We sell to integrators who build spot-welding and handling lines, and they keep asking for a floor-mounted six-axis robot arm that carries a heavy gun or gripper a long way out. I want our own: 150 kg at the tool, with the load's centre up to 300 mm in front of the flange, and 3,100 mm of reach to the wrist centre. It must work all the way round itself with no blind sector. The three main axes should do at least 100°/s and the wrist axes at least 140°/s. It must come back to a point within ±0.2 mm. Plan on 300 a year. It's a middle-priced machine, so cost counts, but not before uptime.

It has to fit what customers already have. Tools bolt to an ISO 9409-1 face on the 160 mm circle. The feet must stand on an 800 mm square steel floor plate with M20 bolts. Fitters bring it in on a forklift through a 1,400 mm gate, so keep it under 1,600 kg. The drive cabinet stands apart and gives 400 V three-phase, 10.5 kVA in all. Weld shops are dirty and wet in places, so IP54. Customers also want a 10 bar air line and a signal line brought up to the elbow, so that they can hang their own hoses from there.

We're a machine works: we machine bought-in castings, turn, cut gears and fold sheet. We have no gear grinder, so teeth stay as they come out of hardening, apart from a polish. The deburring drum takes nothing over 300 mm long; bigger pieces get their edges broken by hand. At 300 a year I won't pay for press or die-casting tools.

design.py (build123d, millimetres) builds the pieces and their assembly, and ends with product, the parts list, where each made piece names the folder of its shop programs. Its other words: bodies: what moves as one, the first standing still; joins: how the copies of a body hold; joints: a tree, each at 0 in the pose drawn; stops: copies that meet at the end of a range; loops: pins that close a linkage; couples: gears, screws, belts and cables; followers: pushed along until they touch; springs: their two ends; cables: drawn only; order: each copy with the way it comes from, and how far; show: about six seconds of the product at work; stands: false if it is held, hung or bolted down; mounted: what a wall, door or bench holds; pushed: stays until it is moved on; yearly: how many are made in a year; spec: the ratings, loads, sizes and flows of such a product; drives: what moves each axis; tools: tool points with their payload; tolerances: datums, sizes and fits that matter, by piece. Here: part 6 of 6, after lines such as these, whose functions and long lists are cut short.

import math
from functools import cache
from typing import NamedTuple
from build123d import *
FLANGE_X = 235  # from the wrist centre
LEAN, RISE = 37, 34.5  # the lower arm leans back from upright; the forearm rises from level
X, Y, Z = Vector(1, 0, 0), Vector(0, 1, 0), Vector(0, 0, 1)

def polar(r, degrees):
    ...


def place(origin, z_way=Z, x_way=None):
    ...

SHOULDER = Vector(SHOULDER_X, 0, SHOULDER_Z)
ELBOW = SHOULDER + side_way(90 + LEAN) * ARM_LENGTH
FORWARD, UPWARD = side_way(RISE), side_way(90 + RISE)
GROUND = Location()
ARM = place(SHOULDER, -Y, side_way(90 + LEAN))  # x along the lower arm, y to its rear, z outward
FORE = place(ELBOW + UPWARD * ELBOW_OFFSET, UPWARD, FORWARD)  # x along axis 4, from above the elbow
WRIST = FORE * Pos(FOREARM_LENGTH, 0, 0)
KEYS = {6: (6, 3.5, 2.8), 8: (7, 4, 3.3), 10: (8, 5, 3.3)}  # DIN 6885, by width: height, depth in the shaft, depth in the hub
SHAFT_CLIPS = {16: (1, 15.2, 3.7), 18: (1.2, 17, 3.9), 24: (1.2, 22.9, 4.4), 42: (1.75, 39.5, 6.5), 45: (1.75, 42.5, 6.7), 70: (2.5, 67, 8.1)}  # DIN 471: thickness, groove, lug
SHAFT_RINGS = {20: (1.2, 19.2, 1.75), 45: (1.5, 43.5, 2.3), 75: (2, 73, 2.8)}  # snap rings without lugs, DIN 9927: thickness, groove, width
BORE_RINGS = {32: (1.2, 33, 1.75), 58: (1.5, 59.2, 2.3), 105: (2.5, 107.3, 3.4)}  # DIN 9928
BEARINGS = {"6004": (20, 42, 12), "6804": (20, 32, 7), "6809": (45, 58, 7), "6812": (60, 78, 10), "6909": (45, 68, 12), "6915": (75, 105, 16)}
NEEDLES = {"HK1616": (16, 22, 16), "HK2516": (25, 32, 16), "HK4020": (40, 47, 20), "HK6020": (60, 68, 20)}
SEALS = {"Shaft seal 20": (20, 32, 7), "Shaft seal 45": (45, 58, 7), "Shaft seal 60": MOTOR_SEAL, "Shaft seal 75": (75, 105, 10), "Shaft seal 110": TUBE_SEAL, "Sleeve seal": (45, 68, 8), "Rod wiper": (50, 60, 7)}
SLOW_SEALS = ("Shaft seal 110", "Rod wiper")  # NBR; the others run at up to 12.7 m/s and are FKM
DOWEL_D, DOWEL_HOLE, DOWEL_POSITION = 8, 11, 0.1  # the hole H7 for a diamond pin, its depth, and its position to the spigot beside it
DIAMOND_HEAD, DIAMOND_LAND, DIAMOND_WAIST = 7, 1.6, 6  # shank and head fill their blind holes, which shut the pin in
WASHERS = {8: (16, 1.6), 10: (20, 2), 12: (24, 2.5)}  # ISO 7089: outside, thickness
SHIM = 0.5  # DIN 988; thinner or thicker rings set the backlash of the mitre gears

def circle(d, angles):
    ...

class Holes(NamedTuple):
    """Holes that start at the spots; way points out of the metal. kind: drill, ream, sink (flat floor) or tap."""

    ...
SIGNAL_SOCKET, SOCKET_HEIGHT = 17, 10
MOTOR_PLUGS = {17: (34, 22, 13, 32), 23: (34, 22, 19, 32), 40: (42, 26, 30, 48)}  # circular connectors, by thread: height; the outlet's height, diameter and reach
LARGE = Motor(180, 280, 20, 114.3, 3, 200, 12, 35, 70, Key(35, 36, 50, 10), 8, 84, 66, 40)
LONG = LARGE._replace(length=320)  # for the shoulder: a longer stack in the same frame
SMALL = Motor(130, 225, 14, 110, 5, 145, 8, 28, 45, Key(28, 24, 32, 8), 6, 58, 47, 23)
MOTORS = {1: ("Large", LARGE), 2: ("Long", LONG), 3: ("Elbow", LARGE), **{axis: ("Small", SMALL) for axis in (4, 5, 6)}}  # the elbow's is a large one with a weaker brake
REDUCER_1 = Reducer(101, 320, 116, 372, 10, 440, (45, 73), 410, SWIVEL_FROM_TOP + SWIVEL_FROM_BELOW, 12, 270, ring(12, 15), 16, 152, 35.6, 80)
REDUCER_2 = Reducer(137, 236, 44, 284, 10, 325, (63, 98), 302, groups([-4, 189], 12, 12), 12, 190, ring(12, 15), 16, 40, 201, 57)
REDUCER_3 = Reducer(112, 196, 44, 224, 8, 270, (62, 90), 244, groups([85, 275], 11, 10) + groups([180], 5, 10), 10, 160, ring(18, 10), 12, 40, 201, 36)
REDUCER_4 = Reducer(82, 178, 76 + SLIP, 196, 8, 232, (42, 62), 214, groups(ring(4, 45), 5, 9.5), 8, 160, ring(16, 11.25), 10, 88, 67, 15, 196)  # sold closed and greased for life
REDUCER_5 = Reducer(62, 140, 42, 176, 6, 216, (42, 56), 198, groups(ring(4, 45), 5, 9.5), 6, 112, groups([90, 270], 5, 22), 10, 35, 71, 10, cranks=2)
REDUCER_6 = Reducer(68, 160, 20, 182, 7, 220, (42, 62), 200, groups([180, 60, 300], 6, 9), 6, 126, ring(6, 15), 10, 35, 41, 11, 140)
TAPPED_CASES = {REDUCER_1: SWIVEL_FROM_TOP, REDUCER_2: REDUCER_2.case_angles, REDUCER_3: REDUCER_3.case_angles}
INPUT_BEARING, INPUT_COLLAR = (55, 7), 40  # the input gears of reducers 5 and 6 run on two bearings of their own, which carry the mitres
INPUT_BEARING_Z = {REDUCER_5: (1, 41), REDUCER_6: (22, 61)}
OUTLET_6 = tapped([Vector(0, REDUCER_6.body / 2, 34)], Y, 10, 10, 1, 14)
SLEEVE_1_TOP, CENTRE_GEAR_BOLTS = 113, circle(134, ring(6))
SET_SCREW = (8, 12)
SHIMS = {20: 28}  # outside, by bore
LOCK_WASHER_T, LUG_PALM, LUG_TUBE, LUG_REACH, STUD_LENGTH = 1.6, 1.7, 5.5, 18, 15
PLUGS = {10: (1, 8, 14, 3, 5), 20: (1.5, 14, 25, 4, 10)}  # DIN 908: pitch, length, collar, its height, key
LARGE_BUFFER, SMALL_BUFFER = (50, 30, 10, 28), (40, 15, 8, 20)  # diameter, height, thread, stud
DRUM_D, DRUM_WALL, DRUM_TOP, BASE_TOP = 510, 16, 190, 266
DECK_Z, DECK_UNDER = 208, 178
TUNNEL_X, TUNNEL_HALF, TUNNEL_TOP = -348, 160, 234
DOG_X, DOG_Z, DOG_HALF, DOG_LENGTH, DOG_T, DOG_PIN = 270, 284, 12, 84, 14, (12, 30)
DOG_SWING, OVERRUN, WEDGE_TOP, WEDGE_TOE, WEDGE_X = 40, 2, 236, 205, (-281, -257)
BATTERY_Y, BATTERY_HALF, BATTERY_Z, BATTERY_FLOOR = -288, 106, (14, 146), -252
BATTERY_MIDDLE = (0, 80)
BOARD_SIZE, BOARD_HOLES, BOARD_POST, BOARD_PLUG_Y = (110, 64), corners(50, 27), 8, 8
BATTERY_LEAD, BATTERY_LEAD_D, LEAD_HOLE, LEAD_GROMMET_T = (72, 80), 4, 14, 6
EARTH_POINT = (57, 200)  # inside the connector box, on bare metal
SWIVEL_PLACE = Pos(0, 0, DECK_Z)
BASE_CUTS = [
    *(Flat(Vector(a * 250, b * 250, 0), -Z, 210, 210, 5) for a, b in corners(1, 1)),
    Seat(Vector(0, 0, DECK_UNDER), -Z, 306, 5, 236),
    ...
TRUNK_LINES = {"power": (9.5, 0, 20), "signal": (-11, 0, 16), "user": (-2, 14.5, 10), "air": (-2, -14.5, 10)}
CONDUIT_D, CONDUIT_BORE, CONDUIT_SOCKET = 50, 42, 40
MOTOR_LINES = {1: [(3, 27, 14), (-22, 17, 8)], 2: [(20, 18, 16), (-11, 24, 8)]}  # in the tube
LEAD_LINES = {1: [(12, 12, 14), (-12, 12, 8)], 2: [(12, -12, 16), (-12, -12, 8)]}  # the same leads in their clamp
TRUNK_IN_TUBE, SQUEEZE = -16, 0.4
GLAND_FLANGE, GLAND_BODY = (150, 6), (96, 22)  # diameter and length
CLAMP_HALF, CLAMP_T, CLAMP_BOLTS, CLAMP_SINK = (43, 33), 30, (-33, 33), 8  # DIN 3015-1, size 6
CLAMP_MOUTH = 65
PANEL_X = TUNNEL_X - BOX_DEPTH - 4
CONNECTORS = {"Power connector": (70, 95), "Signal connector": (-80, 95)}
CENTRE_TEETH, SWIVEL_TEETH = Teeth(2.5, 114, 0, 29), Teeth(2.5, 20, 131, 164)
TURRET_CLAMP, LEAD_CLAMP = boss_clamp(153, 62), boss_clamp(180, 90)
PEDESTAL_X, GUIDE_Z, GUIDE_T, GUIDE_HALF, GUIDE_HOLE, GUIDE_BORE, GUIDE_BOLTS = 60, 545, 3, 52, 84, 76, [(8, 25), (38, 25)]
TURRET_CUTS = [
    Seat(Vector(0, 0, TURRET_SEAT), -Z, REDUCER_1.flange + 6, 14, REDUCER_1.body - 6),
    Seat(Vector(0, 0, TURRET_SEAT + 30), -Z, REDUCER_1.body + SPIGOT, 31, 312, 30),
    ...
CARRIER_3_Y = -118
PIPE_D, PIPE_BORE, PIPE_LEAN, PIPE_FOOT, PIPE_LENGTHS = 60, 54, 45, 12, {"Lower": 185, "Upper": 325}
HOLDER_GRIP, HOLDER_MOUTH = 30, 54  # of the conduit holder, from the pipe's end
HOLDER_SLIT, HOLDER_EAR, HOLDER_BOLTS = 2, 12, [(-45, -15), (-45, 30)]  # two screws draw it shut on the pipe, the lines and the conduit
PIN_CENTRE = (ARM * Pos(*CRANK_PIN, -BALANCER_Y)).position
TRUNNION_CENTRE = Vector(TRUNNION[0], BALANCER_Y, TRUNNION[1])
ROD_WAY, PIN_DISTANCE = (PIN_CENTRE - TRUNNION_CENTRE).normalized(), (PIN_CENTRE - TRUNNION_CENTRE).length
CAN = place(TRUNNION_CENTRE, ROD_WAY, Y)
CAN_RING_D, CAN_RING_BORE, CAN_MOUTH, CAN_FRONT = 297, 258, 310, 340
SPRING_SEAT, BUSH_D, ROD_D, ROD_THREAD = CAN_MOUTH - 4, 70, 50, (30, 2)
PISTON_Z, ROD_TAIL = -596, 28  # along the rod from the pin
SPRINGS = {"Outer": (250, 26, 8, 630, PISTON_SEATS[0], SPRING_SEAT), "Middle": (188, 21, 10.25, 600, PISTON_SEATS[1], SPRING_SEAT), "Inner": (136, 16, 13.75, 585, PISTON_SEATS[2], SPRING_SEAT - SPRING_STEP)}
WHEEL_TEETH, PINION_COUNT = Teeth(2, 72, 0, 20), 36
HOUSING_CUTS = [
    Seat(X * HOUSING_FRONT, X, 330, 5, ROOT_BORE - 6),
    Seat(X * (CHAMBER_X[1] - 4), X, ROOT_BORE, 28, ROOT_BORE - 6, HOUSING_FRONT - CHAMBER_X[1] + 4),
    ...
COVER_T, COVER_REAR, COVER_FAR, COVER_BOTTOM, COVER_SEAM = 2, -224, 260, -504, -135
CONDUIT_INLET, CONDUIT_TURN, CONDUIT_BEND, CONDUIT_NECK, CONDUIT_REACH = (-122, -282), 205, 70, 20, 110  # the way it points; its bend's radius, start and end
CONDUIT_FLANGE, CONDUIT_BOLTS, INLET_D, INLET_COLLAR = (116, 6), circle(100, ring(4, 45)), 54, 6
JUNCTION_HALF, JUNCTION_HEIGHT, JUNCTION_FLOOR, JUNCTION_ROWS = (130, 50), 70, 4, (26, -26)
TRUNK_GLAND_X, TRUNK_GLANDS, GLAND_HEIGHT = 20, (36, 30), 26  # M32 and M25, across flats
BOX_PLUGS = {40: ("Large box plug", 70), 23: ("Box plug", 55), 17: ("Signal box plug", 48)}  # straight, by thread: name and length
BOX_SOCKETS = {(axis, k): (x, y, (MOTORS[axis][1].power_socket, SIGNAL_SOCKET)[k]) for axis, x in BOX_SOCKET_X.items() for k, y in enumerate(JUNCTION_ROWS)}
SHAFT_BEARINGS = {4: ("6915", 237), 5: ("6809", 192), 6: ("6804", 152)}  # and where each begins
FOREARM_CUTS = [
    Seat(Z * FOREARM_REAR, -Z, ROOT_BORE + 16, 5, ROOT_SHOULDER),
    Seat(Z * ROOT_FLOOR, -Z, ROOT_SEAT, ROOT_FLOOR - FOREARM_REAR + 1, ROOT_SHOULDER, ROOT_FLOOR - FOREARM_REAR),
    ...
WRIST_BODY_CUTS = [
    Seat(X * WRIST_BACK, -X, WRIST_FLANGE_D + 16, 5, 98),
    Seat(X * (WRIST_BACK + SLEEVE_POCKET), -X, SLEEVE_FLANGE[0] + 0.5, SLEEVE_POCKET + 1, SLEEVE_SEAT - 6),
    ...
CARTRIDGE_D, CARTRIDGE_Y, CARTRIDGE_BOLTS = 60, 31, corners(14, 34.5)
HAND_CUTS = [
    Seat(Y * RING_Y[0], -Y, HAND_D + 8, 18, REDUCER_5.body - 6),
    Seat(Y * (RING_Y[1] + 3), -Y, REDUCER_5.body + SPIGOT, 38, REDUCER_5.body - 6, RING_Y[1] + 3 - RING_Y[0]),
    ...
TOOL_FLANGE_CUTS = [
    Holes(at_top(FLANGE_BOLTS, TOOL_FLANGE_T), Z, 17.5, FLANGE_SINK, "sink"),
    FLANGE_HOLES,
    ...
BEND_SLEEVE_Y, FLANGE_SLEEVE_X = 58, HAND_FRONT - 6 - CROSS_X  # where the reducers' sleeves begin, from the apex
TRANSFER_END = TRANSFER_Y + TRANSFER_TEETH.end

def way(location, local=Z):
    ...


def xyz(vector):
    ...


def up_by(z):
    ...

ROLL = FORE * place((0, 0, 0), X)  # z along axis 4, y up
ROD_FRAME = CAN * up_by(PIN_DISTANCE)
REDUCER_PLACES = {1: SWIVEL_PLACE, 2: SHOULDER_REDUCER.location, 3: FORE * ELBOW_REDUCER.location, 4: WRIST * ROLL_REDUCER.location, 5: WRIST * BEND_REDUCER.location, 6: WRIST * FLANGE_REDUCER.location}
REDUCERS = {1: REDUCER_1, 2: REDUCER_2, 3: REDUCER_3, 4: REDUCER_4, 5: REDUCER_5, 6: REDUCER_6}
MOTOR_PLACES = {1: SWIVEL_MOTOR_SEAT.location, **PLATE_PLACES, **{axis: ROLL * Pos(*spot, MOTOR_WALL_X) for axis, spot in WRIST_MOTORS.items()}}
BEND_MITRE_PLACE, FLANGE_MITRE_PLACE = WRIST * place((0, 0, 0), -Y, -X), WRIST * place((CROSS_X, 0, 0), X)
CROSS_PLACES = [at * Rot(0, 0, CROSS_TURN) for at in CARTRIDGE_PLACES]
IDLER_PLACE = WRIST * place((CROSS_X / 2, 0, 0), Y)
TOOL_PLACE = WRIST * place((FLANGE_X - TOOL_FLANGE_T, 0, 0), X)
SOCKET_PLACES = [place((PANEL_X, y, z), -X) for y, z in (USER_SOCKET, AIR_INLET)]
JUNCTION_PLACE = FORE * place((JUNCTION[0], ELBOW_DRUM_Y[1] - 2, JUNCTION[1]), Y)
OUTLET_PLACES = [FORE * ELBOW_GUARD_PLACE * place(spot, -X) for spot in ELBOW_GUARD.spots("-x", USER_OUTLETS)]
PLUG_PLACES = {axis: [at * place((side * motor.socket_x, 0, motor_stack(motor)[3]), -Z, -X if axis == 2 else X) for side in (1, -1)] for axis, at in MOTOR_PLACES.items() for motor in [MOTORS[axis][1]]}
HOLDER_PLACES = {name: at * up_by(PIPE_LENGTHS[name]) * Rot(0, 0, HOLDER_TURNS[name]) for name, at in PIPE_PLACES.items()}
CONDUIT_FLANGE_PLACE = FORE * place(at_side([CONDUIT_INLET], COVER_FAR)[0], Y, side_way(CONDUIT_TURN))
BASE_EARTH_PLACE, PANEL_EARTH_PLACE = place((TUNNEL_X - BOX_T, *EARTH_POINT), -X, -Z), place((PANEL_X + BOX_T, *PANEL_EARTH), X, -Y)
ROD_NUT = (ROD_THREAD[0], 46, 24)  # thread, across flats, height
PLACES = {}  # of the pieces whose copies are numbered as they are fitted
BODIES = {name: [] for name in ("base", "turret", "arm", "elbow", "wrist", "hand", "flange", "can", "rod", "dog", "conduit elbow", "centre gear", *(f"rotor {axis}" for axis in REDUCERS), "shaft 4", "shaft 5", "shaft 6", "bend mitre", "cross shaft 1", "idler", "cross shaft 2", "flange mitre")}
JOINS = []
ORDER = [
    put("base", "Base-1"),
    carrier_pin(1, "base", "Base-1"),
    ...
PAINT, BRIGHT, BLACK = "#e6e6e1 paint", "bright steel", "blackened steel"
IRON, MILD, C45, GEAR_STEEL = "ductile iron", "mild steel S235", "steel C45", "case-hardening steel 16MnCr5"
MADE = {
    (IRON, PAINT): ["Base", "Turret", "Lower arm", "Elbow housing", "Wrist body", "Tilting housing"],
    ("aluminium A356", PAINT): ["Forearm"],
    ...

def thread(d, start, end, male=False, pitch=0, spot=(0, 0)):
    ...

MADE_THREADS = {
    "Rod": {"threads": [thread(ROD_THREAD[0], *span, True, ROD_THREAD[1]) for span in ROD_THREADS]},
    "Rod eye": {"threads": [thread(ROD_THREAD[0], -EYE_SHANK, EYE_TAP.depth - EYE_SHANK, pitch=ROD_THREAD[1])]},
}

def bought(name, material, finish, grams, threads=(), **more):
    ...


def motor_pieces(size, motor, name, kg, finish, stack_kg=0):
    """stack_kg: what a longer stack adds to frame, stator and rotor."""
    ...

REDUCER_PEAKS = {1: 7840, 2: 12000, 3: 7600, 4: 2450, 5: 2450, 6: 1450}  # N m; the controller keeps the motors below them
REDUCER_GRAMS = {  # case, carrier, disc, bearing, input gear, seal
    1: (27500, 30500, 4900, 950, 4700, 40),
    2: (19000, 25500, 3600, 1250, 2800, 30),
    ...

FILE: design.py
def reducer_pieces(axis):
    unit, (low, high) = REDUCERS[axis], REDUCERS[axis].flange_z
    name = f"{'hollow ' * (axis in (1, 4))}cycloidal reducer {unit.ratio}:1, {REDUCER_PEAKS[axis]} N m in starting and stopping, with main bearings{' and an input shaft on two bearings of its own' * (unit in INPUT_BEARING_Z)}"
    threads = {
        "case": [thread(unit.case_bolt, high, low, spot=spot) for spot in circle(unit.case_pcd, TAPPED_CASES.get(unit, ()))]
        + [{"male": False, "d": OUTLET_6.d, "pitch": OUTLET_6.pitch, "from": xyz(spot), "to": xyz(spot - OUTLET_6.way * OUTLET_6.depth)} for spot in OUTLET_6.spots if axis == 6],
        "carrier": [thread(unit.carrier_bolt, 0, unit.level(0) - 3, spot=spot) for spot in unit.carrier_bolts if unit is not REDUCER_5],
        "input": [thread(8, SLEEVE_1_TOP, SLEEVE_1_TOP - 20, spot=spot) for spot in CENTRE_GEAR_BOLTS if axis == 1],
    }
    *steel, seal = REDUCER_GRAMS[axis]
    pieces = {f"Reducer {axis} {part}": bought(name, "alloy steel", BLACK if axis == 6 else PAINT if part in ("case", "carrier") else BRIGHT, grams, threads.get(part, ())) for part, grams in zip(("case", "carrier", "disc", "bearing", "input"), steel)}
    if unit in INPUT_BEARING_Z:
        pieces[f"Reducer {axis} input bearing"] = bought(name, "bearing steel 100Cr6", BRIGHT, ring_grams(unit.input, *INPUT_BEARING))
    return {**pieces, f"Reducer {axis} seal": bought(name, "rubber NBR", "black rubber", seal)}


def ring_grams(bore, outside, width, fill=0.75):
    return math.pi / 4 * (outside**2 - bore**2) * width * 7.85e-3 * fill


STANDARDS = {"O-ring": "ORING", "Clinch nut": "CLINCH", "Dowel": "ISO2338"}
RETAINERS = {"Shaft circlip": (SHAFT_CLIPS, "DIN 471"), "Shaft snap ring": (SHAFT_RINGS, "without lugs, for a shaft, DIN 9927"), "Bore circlip": (BORE_RINGS, "without lugs, for a bore, DIN 9928")}


def standard_pieces():
    pieces = {}
    for name in PLACES:
        kind, size = name.rsplit(" ", 1) if " " in name else (name, "")
        if kind in ("Screw", "Button screw"):
            pieces[name] = {"bought": f"{'ISO4762' if kind == 'Screw' else 'ISO7380'} {size}", "finish": BLACK if size in ("M6x30", "M10x30") else PAINT}
        elif kind in STANDARDS:
            pieces[name] = {"bought": f"{STANDARDS[kind]} {size}"}
        elif kind == "Washer screw":
            d, length = map(int, size[1:].split("x"))
            outside, thickness = WASHERS[d]
            pieces[name] = bought(f"socket head screw and washer assembly {size}, class 12.9, with a captive hardened washer {outside} x {thickness}", "alloy steel", PAINT, ring_grams(0, d, length + 2.5 * d, 1), [thread(d, 0, thickness - length, True)])
        elif kind == "Shim":
            pieces[name] = bought(f"shim ring {size} x {SHIMS[int(size)]} x {SHIM}, steel, DIN 988", "steel strip, cold rolled", BRIGHT, ring_grams(int(size), SHIMS[int(size)], SHIM, 1))
        elif kind == "Key":
            width, length = map(int, size.split("x"))
            pieces[name] = bought(f"parallel key DIN6885 A {width} x {KEYS[width][0]} x {length}, steel C45", C45, BRIGHT, width * KEYS[width][0] * length * 7.5e-3)
        elif kind in RETAINERS:
            table, title = RETAINERS[kind]
            thickness, groove, width = table[int(size)]
            pieces[name] = bought(f"retaining ring {title} - {size} x {thickness}", "spring steel", BLACK, ring_grams(groove, groove + width, thickness, 1.2 if table is SHAFT_CLIPS else 1.8))
    for name, size in BEARINGS.items():  # 6004 and 6812 run open in the wrist's grease; the others are closed and greased for life
        title = f"deep groove ball bearing {name}{'' if name in ('6004', '6812') else '-2RS'} C3, {' x '.join(map(str, size))}"
        for ring_name, share in (("inner ring", 0.35), ("outer ring", 0.65)):
            pieces[f"Bearing {name} {ring_name}"] = bought(title, "bearing steel 100Cr6", BRIGHT, share * ring_grams(*size))
    for ring_name, grams in (("inner ring", 105), ("outer ring", 125)):
        pieces[f"Bearing GE35 {ring_name}"] = bought("radial spherical plain bearing GE 35 ES-2RS, 35 x 55 x 25, 80 kN, with grease grooves and holes", "bearing steel 100Cr6", BLACK, grams)
    for name, size in NEEDLES.items():
        for part in ("cup", "needles"):
            pieces[f"Needle bearing {name} {part}"] = bought(f"needle roller bearing {name}{'-RS, sealed on its outer side' * (name == 'HK4020')}, bore {size[0]}, outside {size[1]}, width {size[2]}", "bearing steel 100Cr6", BRIGHT, ring_grams(*size, 0.36))
    for name, size in SEALS.items():
        sizes = " x ".join(map(str, size))
        pieces[name] = bought(f"rod wiper seal {sizes}, metal case, nbr" if name == "Rod wiper" else f"rotary shaft seal {sizes}, type A, {'nbr' if name in SLOW_SEALS else 'fkm'}", f"rubber {'NBR' if name in SLOW_SEALS else 'FKM'}", "black rubber", ring_grams(*size, 0.28))
    for d, (pitch, length, _, _, key) in PLUGS.items():
        pieces[f"Screw plug M{d}"] = bought(f"screw plug DIN908 M{d}x{pitch}, steel, hexagon socket {key}", "steel", "zinc steel", ring_grams(0, d, length + 5, 1), [thread(d, 0, -length, True, pitch)])
    for name, (d, height, size, stud) in (("Shoulder buffer", LARGE_BUFFER), ("Elbow buffer", SMALL_BUFFER)):
        pieces[name] = bought(f"polyurethane stop buffer {d} x {height} M{size}, one stud {stud} mm, 90 Shore A", "polyurethane rubber on a steel plate", "#e6e6e1 plastic", ring_grams(0, d, height, 0.3), [thread(size, 0, -stud, True)])
    return pieces


# Rated torque is the motor's, times the ratio, times 0.86 on axis 2, 0.8 on axis 3, and 0.8, 0.78 and 0.76 in the wrist; on axis 1 the controller holds it lower, for the reducer's life.
# With 150 kg, 300 off the flange, the balancer leaves the shoulder 6950 N m at most, at 38 degrees of forward lean: 87 % of its rating. The elbow needs 5120, which is 91 %.
# The large motors give 70 N m at the peak. The brakes hold 72 N m (large and long), 40 N m (elbow) and 19.6 N m (small).
# The ranges are the controller's. Just beyond them the swivel dog meets its stop block, and pins on the lower arm meet the buffers of axes 2 and 3.
# The stops bear the drives' peak torque; after a blow at speed, buffer and pin, or crush tube and stop rod, are renewed.
# axis: name, on, moves, range from the pose, rated and peak torque (N m), speed (degrees a second), ratio of the reducer's input to the joint
AXES = {
    1: ("swivel", "base", "turret", (-180, 180), 4200, REDUCER_PEAKS[1], 120, -REDUCER_1.ratio),
    2: ("shoulder", "turret", "arm", (LEAN - 65, LEAN + 80), 7950, REDUCER_PEAKS[2], 115, -REDUCER_2.ratio),
    3: ("elbow", "arm", "elbow", (LEAN - RISE - 80, LEAN - RISE + 190), 5620, REDUCER_PEAKS[3], 115, REDUCER_3.ratio),
    4: ("roll", "elbow", "wrist", (-360, 360), 1290, REDUCER_PEAKS[4], 170, REDUCER_4.ratio),
    5: ("bend", "wrist", "hand", (-125, 125), 1330, REDUCER_PEAKS[5], 155, -REDUCER_5.ratio),
    6: ("twist", "hand", "flange", (-360, 360), 750, REDUCER_PEAKS[6], 280, REDUCER_6.ratio),
}
AXIS_LINES = {1: (Z * DECK_Z, Z), 2: (SHOULDER, Y), 3: (ELBOW + Y * CARRIER_3_Y, -Y), 4: (REDUCER_PLACES[4].position, FORWARD), 5: (WRIST.position, -Y), 6: (TOOL_PLACE.position, FORWARD)}
INPUTS = {1: "centre gear", 2: "rotor 2", 3: "rotor 3", 4: "shaft 4", 5: "bend mitre", 6: "flange mitre"}


def hinge(name, on_body, moves, at, axis, **more):
    return {"name": name, "type": "hinge", "on": on_body, "moves": moves, "at": xyz(at), "axis": xyz(axis), **more}


def spindle(body, on_body, at, z=0.0):
    """A shaft that turns all round, about the z of the frame at."""
    return hinge(body, on_body, body, (at * up_by(z)).position, way(at))


def gears(follows, drive, ratio, *between, **more):
    return {"follows": follows, "drive": drive, "ratio": ratio, "between": list(between), **more}


def motor_copy(axis, part):
    return f"{MOTORS[axis][0]} motor {part}-{sum(MOTORS[k] == MOTORS[axis] for k in range(1, axis + 1))}"


def rod_length(shoulder):
    """From the trunnions to the rod's pin, with the shoulder so far from its pose."""
    return ((PIN_CENTRE - SHOULDER).rotate(Axis.Y, shoulder) + SHOULDER - TRUNNION_CENTRE).length


ROD_TRAVEL = [pick(rod_length(angle) for angle in range(AXES[2][3][0], AXES[2][3][1] + 1)) - PIN_DISTANCE for pick in (min, max)]
WRIST_RATIO = -WHEEL_TEETH.count / PINION_COUNT


def legs(body, at, *points):
    """Points of a cable's way in the frame at, each with its direction."""
    return [(body, (at * Pos(point)).position, way(at, Vector(heading).normalized())) for point, heading in points]


def cable(d, route, finish="black rubber"):
    return {"d": d, "finish": finish, "through": [[body, xyz(point), xyz(heading)] for body, point, heading in route]}


def to_plug(axis, k):
    _, outlet, _, reach = MOTOR_PLUGS[(MOTORS[axis][1].power_socket, SIGNAL_SOCKET)[k]]
    return legs("turret" if axis < 3 else "elbow", PLUG_PLACES[axis][k], ((0, reach, outlet), -Y))


def from_connector(k, y):
    """From the back of a connector on the panel into the base."""
    middle, z = list(CONNECTORS.values())[k]
    return legs("base", GROUND, ((PANEL_X + 18, middle + y, z), X), ((-DRUM_D / 2, middle + y, z), X))


def through_tube(x, y):
    return legs("base", GROUND, ((-100, y, 65 - 2 * x), X), ((x, y, DECK_UNDER - GLAND_FLANGE[1] - 5), Z), ((x, y, DECK_UNDER + GLAND_BODY[1]), Z)) + legs("turret", GROUND, ((x, y, GUIDE_Z), Z))


def straight(body, at, *levels):
    """Cross-sections of a run along the z of the frame at."""
    return [(body, at * up_by(z)) for z in levels]


def carried(way_so_far, body, at, points):
    """Adds cross-sections at points in the frame at, each with its direction; the lines lie in each as they lay in the last."""
    for point, heading in points:
        heading, last, across = way(at, Vector(heading).normalized()), way(way_so_far[-1][1]), way(way_so_far[-1][1], X)
        way_so_far.append((body, place((at * Pos(point)).position, heading, across - (heading + last) * (across.dot(heading) / (1 + last.dot(heading))))))
    return way_so_far


def conduit_bend(degrees):
    """A cross-section in the swivelling elbow, so far round from its mouth."""
    rise, reach = polar(CONDUIT_BEND, degrees)
    return Vector(CONDUIT_BEND - reach, 0, CONDUIT_NECK + rise), Vector(-rise, 0, -reach)


# The conduit over the shoulder is 1200 long and the one at the elbow 750. Through the whole ranges each keeps a radius of 150
# and stands free, beside the arm and beyond the covers' far side; the elbow swivels by 100 degrees one way and 180 the other
SHOULDER_LOOP = [((92, 431, 827), (-0.35, 0.9, -0.25)), ((-20, 535, 793), (-0.95, 0.3, -0.15)), ((-215, 497, 812), (-0.7, -0.6, 0.3)), ((-267, 321, 910), (0.3, -0.8, 0.5))]
ELBOW_LOOP = [((-331, 263, 982), (-0.8, 0.55, -0.25)), ((-489, 342, 1024), (-0.7, 0.25, 0.65)), ((-552, 361, 1192), (0.1, -0.05, 1))]
IN_ARM = [((418, -172, 163), (0.65, -0.25, 0.7)), ((502, -166, 199), (0.95, 0.35, 0))]
SHOULDER_CONDUIT = [
    *carried(straight("turret", TURRET_CLAMP.location, CLAMP_MOUTH - CONDUIT_SOCKET, CLAMP_MOUTH), "arm", GROUND, SHOULDER_LOOP),
    *straight("arm", HOLDER_PLACES["Lower"] * Rot(180, 0, 0), -HOLDER_MOUTH, CONDUIT_SOCKET - HOLDER_MOUTH),
]
ELBOW_CONDUIT = carried(straight("arm", HOLDER_PLACES["Upper"], HOLDER_MOUTH - CONDUIT_SOCKET, HOLDER_MOUTH), "arm", GROUND, ELBOW_LOOP)
carried(ELBOW_CONDUIT, "conduit elbow", CONDUIT_FLANGE_PLACE, [((x, 0, CONDUIT_NECK + CONDUIT_BEND), -X) for x in (CONDUIT_REACH, CONDUIT_BEND)])
TRUNK_WAY = [
    ("turret", place((24, 14, 690), Vector(0.2, 0.45, 0.85).normalized(), X) * Rot(0, 0, 55)),
    *straight("turret", TURRET_CLAMP.location, -CLAMP_T / 2 - 5),
    *SHOULDER_CONDUIT,
    *carried(straight("arm", HOLDER_PLACES["Lower"] * Rot(180, 0, 0), PIPE_LENGTHS["Lower"]), "arm", ARM, IN_ARM),
    *straight("arm", HOLDER_PLACES["Upper"], -PIPE_LENGTHS["Upper"]),
    *ELBOW_CONDUIT,
]
carried(TRUNK_WAY, "conduit elbow", CONDUIT_FLANGE_PLACE, [conduit_bend(angle) for angle in (30, 60, 90)])
carried(TRUNK_WAY, "elbow", CONDUIT_FLANGE_PLACE, [((0, 0, -2 * COVER_T), -Z)])


def along(sections, a=0, b=0):
    return [leg for body, at in sections for leg in legs(body, at, ((a, b, 0), Z))]


def trunk(name):
    """One of four lines that run side by side through axis 1, the shoulder's conduit, the lower arm and the elbow's conduit."""
    a, b, _ = TRUNK_LINES[name]
    return [*through_tube(a, b + TRUNK_IN_TUBE), *along(TRUNK_WAY, a, b), *legs("elbow", FORE, *TRUNK_ENDS[name])]


TRUNK_ENDS = {  # round motor 3
    "power": [((-125, 176, -328), (0.3, -0.5, -0.8))],
    "signal": [((-73, 161, -363), (0.35, -0.55, -0.75))],
    "user": [((-145, 189, -399), (-0.4, -0.05, -0.9))],
    "air": [((-139, 177, -385), (-0.7, 0, -0.7))],
}
LEAD_BOWS = {  # from the clamp to the power plug and the signal plug
    1: [[((-111, 279, 699), (-0.85, -0.15, 0.55)), ((-147, 237, 744), (0, -0.85, 0.55))], [((-85, 225, 706), (-0.95, 0.1, 0.25)), ((-186, 205, 738), (-0.7, -0.65, 0.3))]],
    2: [[((154, 408, 702), (0.5, 0.85, 0.15)), ((284, 533, 806), (0.95, 0.2, 0.15))], [((196, 441, 756), (0.55, 0.8, 0.15))]],
}


def turret_lead(axis, k):
    """From a connector through axis 1 and the clamp above it to a plug of motor 1 or 2."""
    (x, y, d), (a, b, _) = MOTOR_LINES[axis][k], LEAD_LINES[axis][k]
    clamp = along(straight("turret", LEAD_CLAMP.location, -CLAMP_T / 2 - 5, CLAMP_T / 2 + 5), a, b)
    return cable(d, from_connector(k, 28 if axis == 1 else 0) + through_tube(x, y) + clamp + legs("turret", GROUND, *LEAD_BOWS[axis][k]) + to_plug(axis, k))


def to_junction(k):
    return legs("elbow", JUNCTION_PLACE, ((TRUNK_GLAND_X, JUNCTION_ROWS[k], JUNCTION_HEIGHT + GLAND_HEIGHT), -Z))


def elbow_lead(axis, k):
    """From a plug on the junction box to a plug of motor 3 to 6."""
    x, y, socket = BOX_SOCKETS[axis, k]
    start = legs("elbow", JUNCTION_PLACE, ((x, y, JUNCTION_HEIGHT + BOX_PLUGS[socket][1]), Z))
    return start + legs("elbow", FORE, *ELBOW_BOWS[axis][k]) + to_plug(axis, k)


ELBOW_BOWS = {  # of the power lead and the signal lead
    3: [[], [((-3, 182, -376), (-0.5, 0.65, 0.55))]],
    4: [[((-135, 135, -350), (0, 0.15, 1))], [((-142, 93, -298), (-0.1, -0.15, 1))]],
    5: [[((-118, 128, -356), (-0.15, 0.05, 1)), ((-154, 125, -85), (-0.05, 0, 1))], [((-115, 90, -294), (-0.1, -0.2, 0.95)), ((-124, 43, -103), (0, -0.25, 0.95))]],
    6: [[((-101, 98, -285), (-0.1, -0.35, 0.9)), ((-123, 16, -82), (-0.1, -0.35, 0.95))], [((-104, 65, -266), (-0.1, -0.55, 0.8)), ((-121, -41, -100), (-0.05, -0.5, 0.85))]],
}


def earth_lead(at, *points):
    """From a lug to the earth terminals at the back of the power connector."""
    return cable(5, legs("base", at, ((LUG_REACH, 0, LUG_TUBE / 2), X)) + legs("base", GROUND, *points), "#9ab520 plastic")


def to_port(at):
    return (at * up_by(-14)).position, way(at)


CABLES = [
    *(turret_lead(axis, k) for axis in (1, 2) for k in (0, 1)),
    cable(20, from_connector(0, -26) + trunk("power") + to_junction(0)),
    cable(16, from_connector(1, -14) + trunk("signal") + to_junction(1)),
    *(cable(CONDUIT_D, along(conduit), "black plastic") for conduit in (SHOULDER_CONDUIT, ELBOW_CONDUIT)),
    *(cable(10, [("base", to_port(start)[0], X), *legs("base", GROUND, ((TUNNEL_X + 23, side * 100, 105 + side * 35), X)), *trunk("air" if side > 0 else "user"), ("elbow", *to_port(end))], finish) for start, end, side, finish in zip(SOCKET_PLACES, OUTLET_PLACES, (-1, 1), ("black rubber", "blue plastic"))),
    *(cable((14 if axis == 3 else 11, 8)[k], elbow_lead(axis, k)) for axis in (3, 4, 5, 6) for k in (0, 1)),
    cable(BATTERY_LEAD_D, legs("base", GROUND, ((BOARD_SIZE[0] / 2, BATTERY_FLOOR - BOARD_POST - 4, BATTERY_MIDDLE[1] + BOARD_PLUG_Y), X), ((BATTERY_LEAD[0], BATTERY_FLOOR, BATTERY_LEAD[1]), Y), ((BATTERY_LEAD[0], -205, BATTERY_LEAD[1]), Y), ((-130, -105, 70), -X), ((TUNNEL_X, -112, 90), -X), ((PANEL_X + 18, -112, 95), -X))),
    earth_lead(BASE_EARTH_PLACE, ((PANEL_X + 18, EARTH_POINT[0], 108), -X)),
    earth_lead(PANEL_EARTH_PLACE, ((PANEL_X + 44, 98, 130), (0.2, -0.7, -0.7)), ((PANEL_X + 18, 83, 108), -X)),
]

PINNED = {"Base": BASE_CUTS, "Turret": TURRET_CUTS, "Elbow housing": HOUSING_CUTS, "Forearm": FOREARM_CUTS, "Wrist body": WRIST_BODY_CUTS, "Tilting housing": HAND_CUTS, "Tool flange": TOOL_FLANGE_CUTS}


def pin_tolerances(cuts):
    """The holes for diamond pins are reamed through a jig that is centred on the spigot's seat."""
    holes = [cut for cut in cuts if isinstance(cut, Holes) and (cut.kind, cut.d) == ("ream", DOWEL_D) and cut.depth in (DOWEL_HOLE, DIAMOND_HEAD)]
    return {"features": [{"at": xyz(cut.spots[0] - cut.way * cut.depth / 2), "size": "H7", "position": DOWEL_POSITION} for cut in holes]}


product = {
    "name": "Six-axis heavy payload robot arm, 150 kg, 3100 mm",
    "yearly": 300,
    "pieces": {
        **{name: {"folder": name.lower().replace(" ", "_"), "material": material, "finish": finish, **MADE_THREADS.get(name, {})} for (material, finish), names in MADE.items() for name in names},
        **motor_pieces("Large", LARGE, "AC servo motor 400 V 7.3 kW 35 N m, 4500 rpm at most, with 24 V holding brake, thermistor and absolute encoder", 32, PAINT),
        **motor_pieces("Elbow", LARGE, "AC servo motor 400 V 7.3 kW 35 N m, 4500 rpm at most, with 24 V holding brake of 40 N m, thermistor and absolute encoder", 32, PAINT),
        **motor_pieces("Long", LONG, "AC servo motor 400 V 9.6 kW 46 N m, 4500 rpm at most, with 24 V holding brake, thermistor and absolute encoder", 32, PAINT, 7),
        **motor_pieces("Small", SMALL, "AC servo motor 400 V 2.5 kW 12 N m, 4500 rpm at most, with shaft seal, 24 V holding brake, thermistor and absolute encoder", 12, "black paint"),
        **{name: piece for axis in AXES for name, piece in reducer_pieces(axis).items()},
        **standard_pieces(),
        "Large power plug": bought("angled motor plug M40, 8 poles, 630 V 70 A, keyed", "zinc", "nickel", 380, [thread(LARGE.power_socket, 0, SOCKET_HEIGHT, pitch=1)]),
        "Power plug": bought("angled motor plug M23, 8 poles, 630 V 30 A, keyed", "zinc", "nickel", 140, [thread(SMALL.power_socket, 0, SOCKET_HEIGHT, pitch=1)]),
        "Signal plug": bought("angled encoder plug M17, 12 poles, keyed", "zinc", "nickel", 60, [thread(SIGNAL_SOCKET, 0, SOCKET_HEIGHT, pitch=1)]),
        "Power connector": bought("heavy-duty modular connector 24 B in bulkhead housing, 500 V, 9 poles of 70 A, 9 of 25 A, 12 of 10 A and earth", "aluminium", "grey paint", 560),
        "Signal connector": bought("heavy-duty connector 16 B in bulkhead housing, 72 poles, 250 V 10 A", "aluminium", "grey paint", 400),
        "User socket": bought("round panel socket M20, 19 poles, with a screw cap, for the user's signals", "PA6", "black plastic", 70, [thread(20, 0, -14, True, 1.5)]),
        "Air coupling": bought("bulkhead air coupling M20, 10 bar", "brass", "nickel", 110, [thread(20, 0, -14, True, 1.5)]),

        "Junction box": bought("terminal box 260 x 100 x 70 in two rooms, with rails, glands M32 and M25 and eight keyed sockets, IP65, 630 V 57 A", "aluminium", "grey paint", 2300,
                               [thread(d, JUNCTION_HEIGHT, JUNCTION_HEIGHT + SOCKET_HEIGHT, True, 1, (x, y)) for x, y, d in BOX_SOCKETS.values()]),
        **{BOX_PLUGS[d][0]: bought(f"straight {kind}, keyed", "zinc", "nickel", grams, [thread(d, 0, SOCKET_HEIGHT, pitch=1)])
           for d, kind, grams in ((LARGE.power_socket, "motor plug M40, 8 poles, 630 V 70 A", 340), (SMALL.power_socket, "motor plug M23, 8 poles, 630 V 30 A", 120), (SIGNAL_SOCKET, "encoder plug M17, 12 poles", 50))},
        "Harness clamp": bought("block clamp DIN 3015-1 size 6, polyamide, with a holder for conduit M50 and a rubber insert for lines of 20, 16, 10 and 10", "PA6", "black plastic", 230),
        "Lead clamp": bought("block clamp DIN 3015-1 size 6, polyamide, with a rubber insert for lines of 16, 14, 8 and 8", "PA6", "black plastic", 135),
        "Conduit holder": bought("slit conduit holder M50 that clamps on a pipe of 60, with brass threads and a rubber insert for lines of 20, 16, 10 and 10", "PA6", "black plastic", 230,
                                 [{**thread(6, 0, 0), "from": [x, -HOLDER_SLIT / 2, z], "to": [x, -HOLDER_EAR, z]} for x, z in HOLDER_BOLTS]),
        **{f"Conduit {part}": bought("swivelling flange elbow for conduit M50, 90 degrees, with a bush for the wall, IP54", "PA6", "black plastic", grams) for part, grams in (("flange", 75), ("elbow", 210))},
        "Guide ring": bought("snap bushing for a hole of 84 in 3 mm sheet, rounded bore 76", "PA6", "black plastic", 28),
        "Tube gland": bought("split cable gland with a round flange 150, IP54, with clamping inserts for eight lines of 8 to 20", "PA6", "black plastic", 260),
        "Diamond pin": bought("diamond locating pin, hardened and ground, shank 8 p6 x 11, head 7.94 x 7", "tool steel, hardened", BRIGHT, 6),
        "Earth lug": bought("bare ring terminal 6 mm2, M6", "copper, tinned", "tin", 2.1),
        "Lock washer": bought("spring lock washer M6, DIN 127 B, 6.1 x 11.8 x 1.6", "zinc steel", "zinc steel", 0.9),
        "Earth stud": {"bought": f"STUD M6x{STUD_LENGTH}"},
        "Earth nut": {"bought": "ISO4032 M6"},
        "Set screw": {"bought": f"ISO4026 M{SET_SCREW[0]}x{SET_SCREW[1]}"},
        "Panel nut": {"bought": "ISO4035 M20x1.5"},
        "Rod nut": bought("self-locking hexagon nut M30x2, class 10", "steel", "zinc steel", 220, [thread(ROD_THREAD[0], 0, ROD_NUT[2], pitch=ROD_THREAD[1])]),
        "Board post": bought("brass board spacer M3, 8 high, with a stud", "brass", "brass", 1.8, [thread(3, 0, -6, True), thread(3, BOARD_POST, BOARD_POST - 6)]),
        "Grease nipple": bought("cone lubricating nipple DIN 71412 - A M10x1", "steel", "zinc steel", 7, [thread(10, 0, -5.5, True, 1)]),
    },
    "bodies": BODIES,
    "joins": JOINS,
    "joints": [
        *(hinge(name, on_body, moves, *AXIS_LINES[axis], range=list(limits)) for axis, (name, on_body, moves, limits, *_) in AXES.items()),
        *(spindle(f"rotor {axis}", "turret" if axis < 3 else "elbow", at) for axis, at in MOTOR_PLACES.items()),
        spindle("centre gear", "turret", SWIVEL_PLACE, SLEEVE_1_TOP - 20),
        spindle("shaft 4", "elbow", ROLL, SHAFT_BEARINGS[4][1]),
        spindle("shaft 5", "elbow", ROLL, SHAFT_BEARINGS[5][1]),  # its bearings sit in shaft 4 and the wrist; its turn is counted from the elbow
        spindle("shaft 6", "elbow", ROLL, SHAFT_BEARINGS[6][1]),  # its bearings sit in shaft 5; its turn is counted from the elbow
        spindle("bend mitre", "wrist", BEND_MITRE_PLACE, BEND_SLEEVE_Y + 10),
        spindle("cross shaft 1", "hand", CROSS_PLACES[0], CARTRIDGE_Y),
        spindle("idler", "hand", IDLER_PLACE, TRANSFER_END - 8),
        spindle("cross shaft 2", "hand", CROSS_PLACES[1], CARTRIDGE_Y),
        spindle("flange mitre", "hand", FLANGE_MITRE_PLACE, FLANGE_SLEEVE_X + 10),
        hinge("dog", "turret", "dog", (DOG_X, 0, DOG_Z), X, range=[-DOG_SWING, DOG_SWING]),
        hinge("conduit elbow", "elbow", "conduit elbow", (CONDUIT_FLANGE_PLACE * up_by(CONDUIT_FLANGE[1] + 4)).position, -Y, slack=True),
        hinge("balancer", "turret", "can", TRUNNION_CENTRE, Y, range=[-35, 15]),
        {"name": "rod", "type": "slide", "on": "can", "moves": "rod", "at": xyz((CAN * up_by(CAN_FRONT)).position), "axis": xyz(ROD_WAY), "range": [math.floor(ROD_TRAVEL[0]) - 1, math.ceil(ROD_TRAVEL[1]) + 1]},
    ],
    "stops": [{"joint": "dog", "at": side * DOG_SWING, "between": ["Swivel dog-1", "Turret-1"]} for side in (-1, 1)],
    "followers": [{"joint": "dog", "between": ["Swivel dog-1", "Stop block-1"], "pushed": True}],
    "loops": [{"between": ["rod", "arm"], "at": xyz(PIN_CENTRE), "axis": [0, 1, 0]}],
    "couples": [
        *(gears(INPUTS[axis], entry[0], entry[7], f"Reducer {axis} input-1", f"Reducer {axis} {'carrier' if axis in (3, 4, 6) else 'case'}-1", unit=True) for axis, entry in AXES.items()),
        gears("rotor 1", "centre gear", CENTRE_TEETH.count / SWIVEL_TEETH.count, "Swivel pinion-1", "Centre gear-1"),
        gears("rotor 4", "shaft 4", WRIST_RATIO, "Roll pinion-1", "Outer wheel-1"),
        gears("shaft 5", "bend mitre", 1, "Bend shaft-1", "Bend mitre-1"),  # a differential: shaft 5 turns with the mitre and with roll as well
        gears("rotor 5", "shaft 5", WRIST_RATIO, "Bend pinion-1", "Middle wheel-1"),
        gears("cross shaft 2", "flange mitre", -1, "Cross shaft-2", "Flange mitre-1"),
        gears("idler", "cross shaft 2", -1, "Idler gear-1", "Transfer gear-2"),
        gears("cross shaft 1", "idler", -1, "Transfer gear-1", "Idler gear-1"),
        gears("shaft 6", "cross shaft 1", 1, "Twist shaft-1", "Cross shaft-1"),  # a differential: shaft 6 turns with the cross shaft and with bend and roll as well
        gears("rotor 6", "shaft 6", WRIST_RATIO, "Flange pinion-1", "Inner wheel-1"),
    ],
    "springs": [{"copy": f"{name} spring-1", "from": ["rod", xyz((ROD_FRAME * up_by(PISTON_Z + spring[4])).position)], "to": ["can", xyz((CAN * up_by(spring[5])).position)]} for name, spring in SPRINGS.items()],
    "drives": [{"joint": name, "by": [motor_copy(axis, "stator"), motor_copy(axis, "rotor")], "rated": rated, "peak": peak, "speed": speed, "brake": True, **({"with": AXES[axis - 1][0]} if axis > 4 else {})} for axis, (name, _, _, _, rated, peak, speed, _) in AXES.items()],
    "tools": [{"on": "Tool flange-1", "at": xyz((WRIST * Pos(FLANGE_X, 0, 0)).position), "payload_kg": 150}],
    # Supply from the cabinet, 3 x 400 V, 10.5 kVA, through the two connectors on the base:
    # - motor power: one inverter channel for each motor, 560 V link. All motors give 1.4 N m an ampere and make 85 V at 1000 rpm, so 345 V at the 4060 rpm of the fastest; they are rated at 2000 rpm, and give less torque above it.
    #   Motors 1 and 3 take 25 A rated on 4 mm2 and motor 2 takes 33 A on 6 mm2, all 50 A peak on contacts of 70 A; motors 4 to 6 take 8.6 A and 17 A on 1.5 mm2 and contacts of 25 A.
    #   Motors 1 and 2 have a lead each; motors 3 to 6 share the power trunk to the junction box.
    # - protection: the cabinet's main breaker, and each channel's short-circuit trip and overload limit; the 24 V and 5 V rails are fused there.
    # - earth: a core in each motor lead, which bonds that motor's link, and leads of 6 mm2 from the power connector to the earth screw in the base and the stud in the panel.
    # - brakes: 24 V, 6 A; one output for each brake (1.1 A large, 0.7 A small), as a pair in the motor's power lead. Without current they hold.
    # - encoders and thermistors: 5 V, 1.5 A; one serial input and one thermistor input for each motor, in the signal leads and the signal trunk.
    # - encoder backup: 3.6 V, 0.3 mA, from the two lithium cells on the battery board, through the signal connector.
    # - the user's signals (24 V, 2 A) and air (10 bar) run from the base panel to the elbow guard.
    # The stop buttons on cabinet and pendant open two contactors in series, which cut motor power and the 24 V of the brakes.
    "cables": CABLES,
    "order": ORDER,  # the harness is laid before the clamps are screwed down and the covers go on; it has no step of its own
    "show": [
        {"move": {"swivel": -60, "shoulder": 75, "elbow": 20, "conduit elbow": -28, "bend": -70}, "seconds": 1.4},
        {"move": {"twist": 90}, "seconds": 0.5},
        {"move": {"shoulder": 40, "elbow": 10, "conduit elbow": -14, "bend": -85}, "seconds": 0.7},
        {"move": {"swivel": 125, "roll": 90, "twist": -90}, "seconds": 1.7},
        {"move": {"shoulder": 80, "elbow": 55, "conduit elbow": -72, "bend": 40}, "seconds": 0.9},
        {"move": {"conduit elbow": 0, **{name: 0 for name, *_ in AXES.values()}}, "seconds": 1.4},
    ],
    "stands": False,
    "mounted": ["Base-1"],
    "tolerances": {name: pin_tolerances(cuts) for name, cuts in PINNED.items()},
    "spec": {"grams": 1380000, "volts": 400, "watts": 10500, "ip": 54},
}
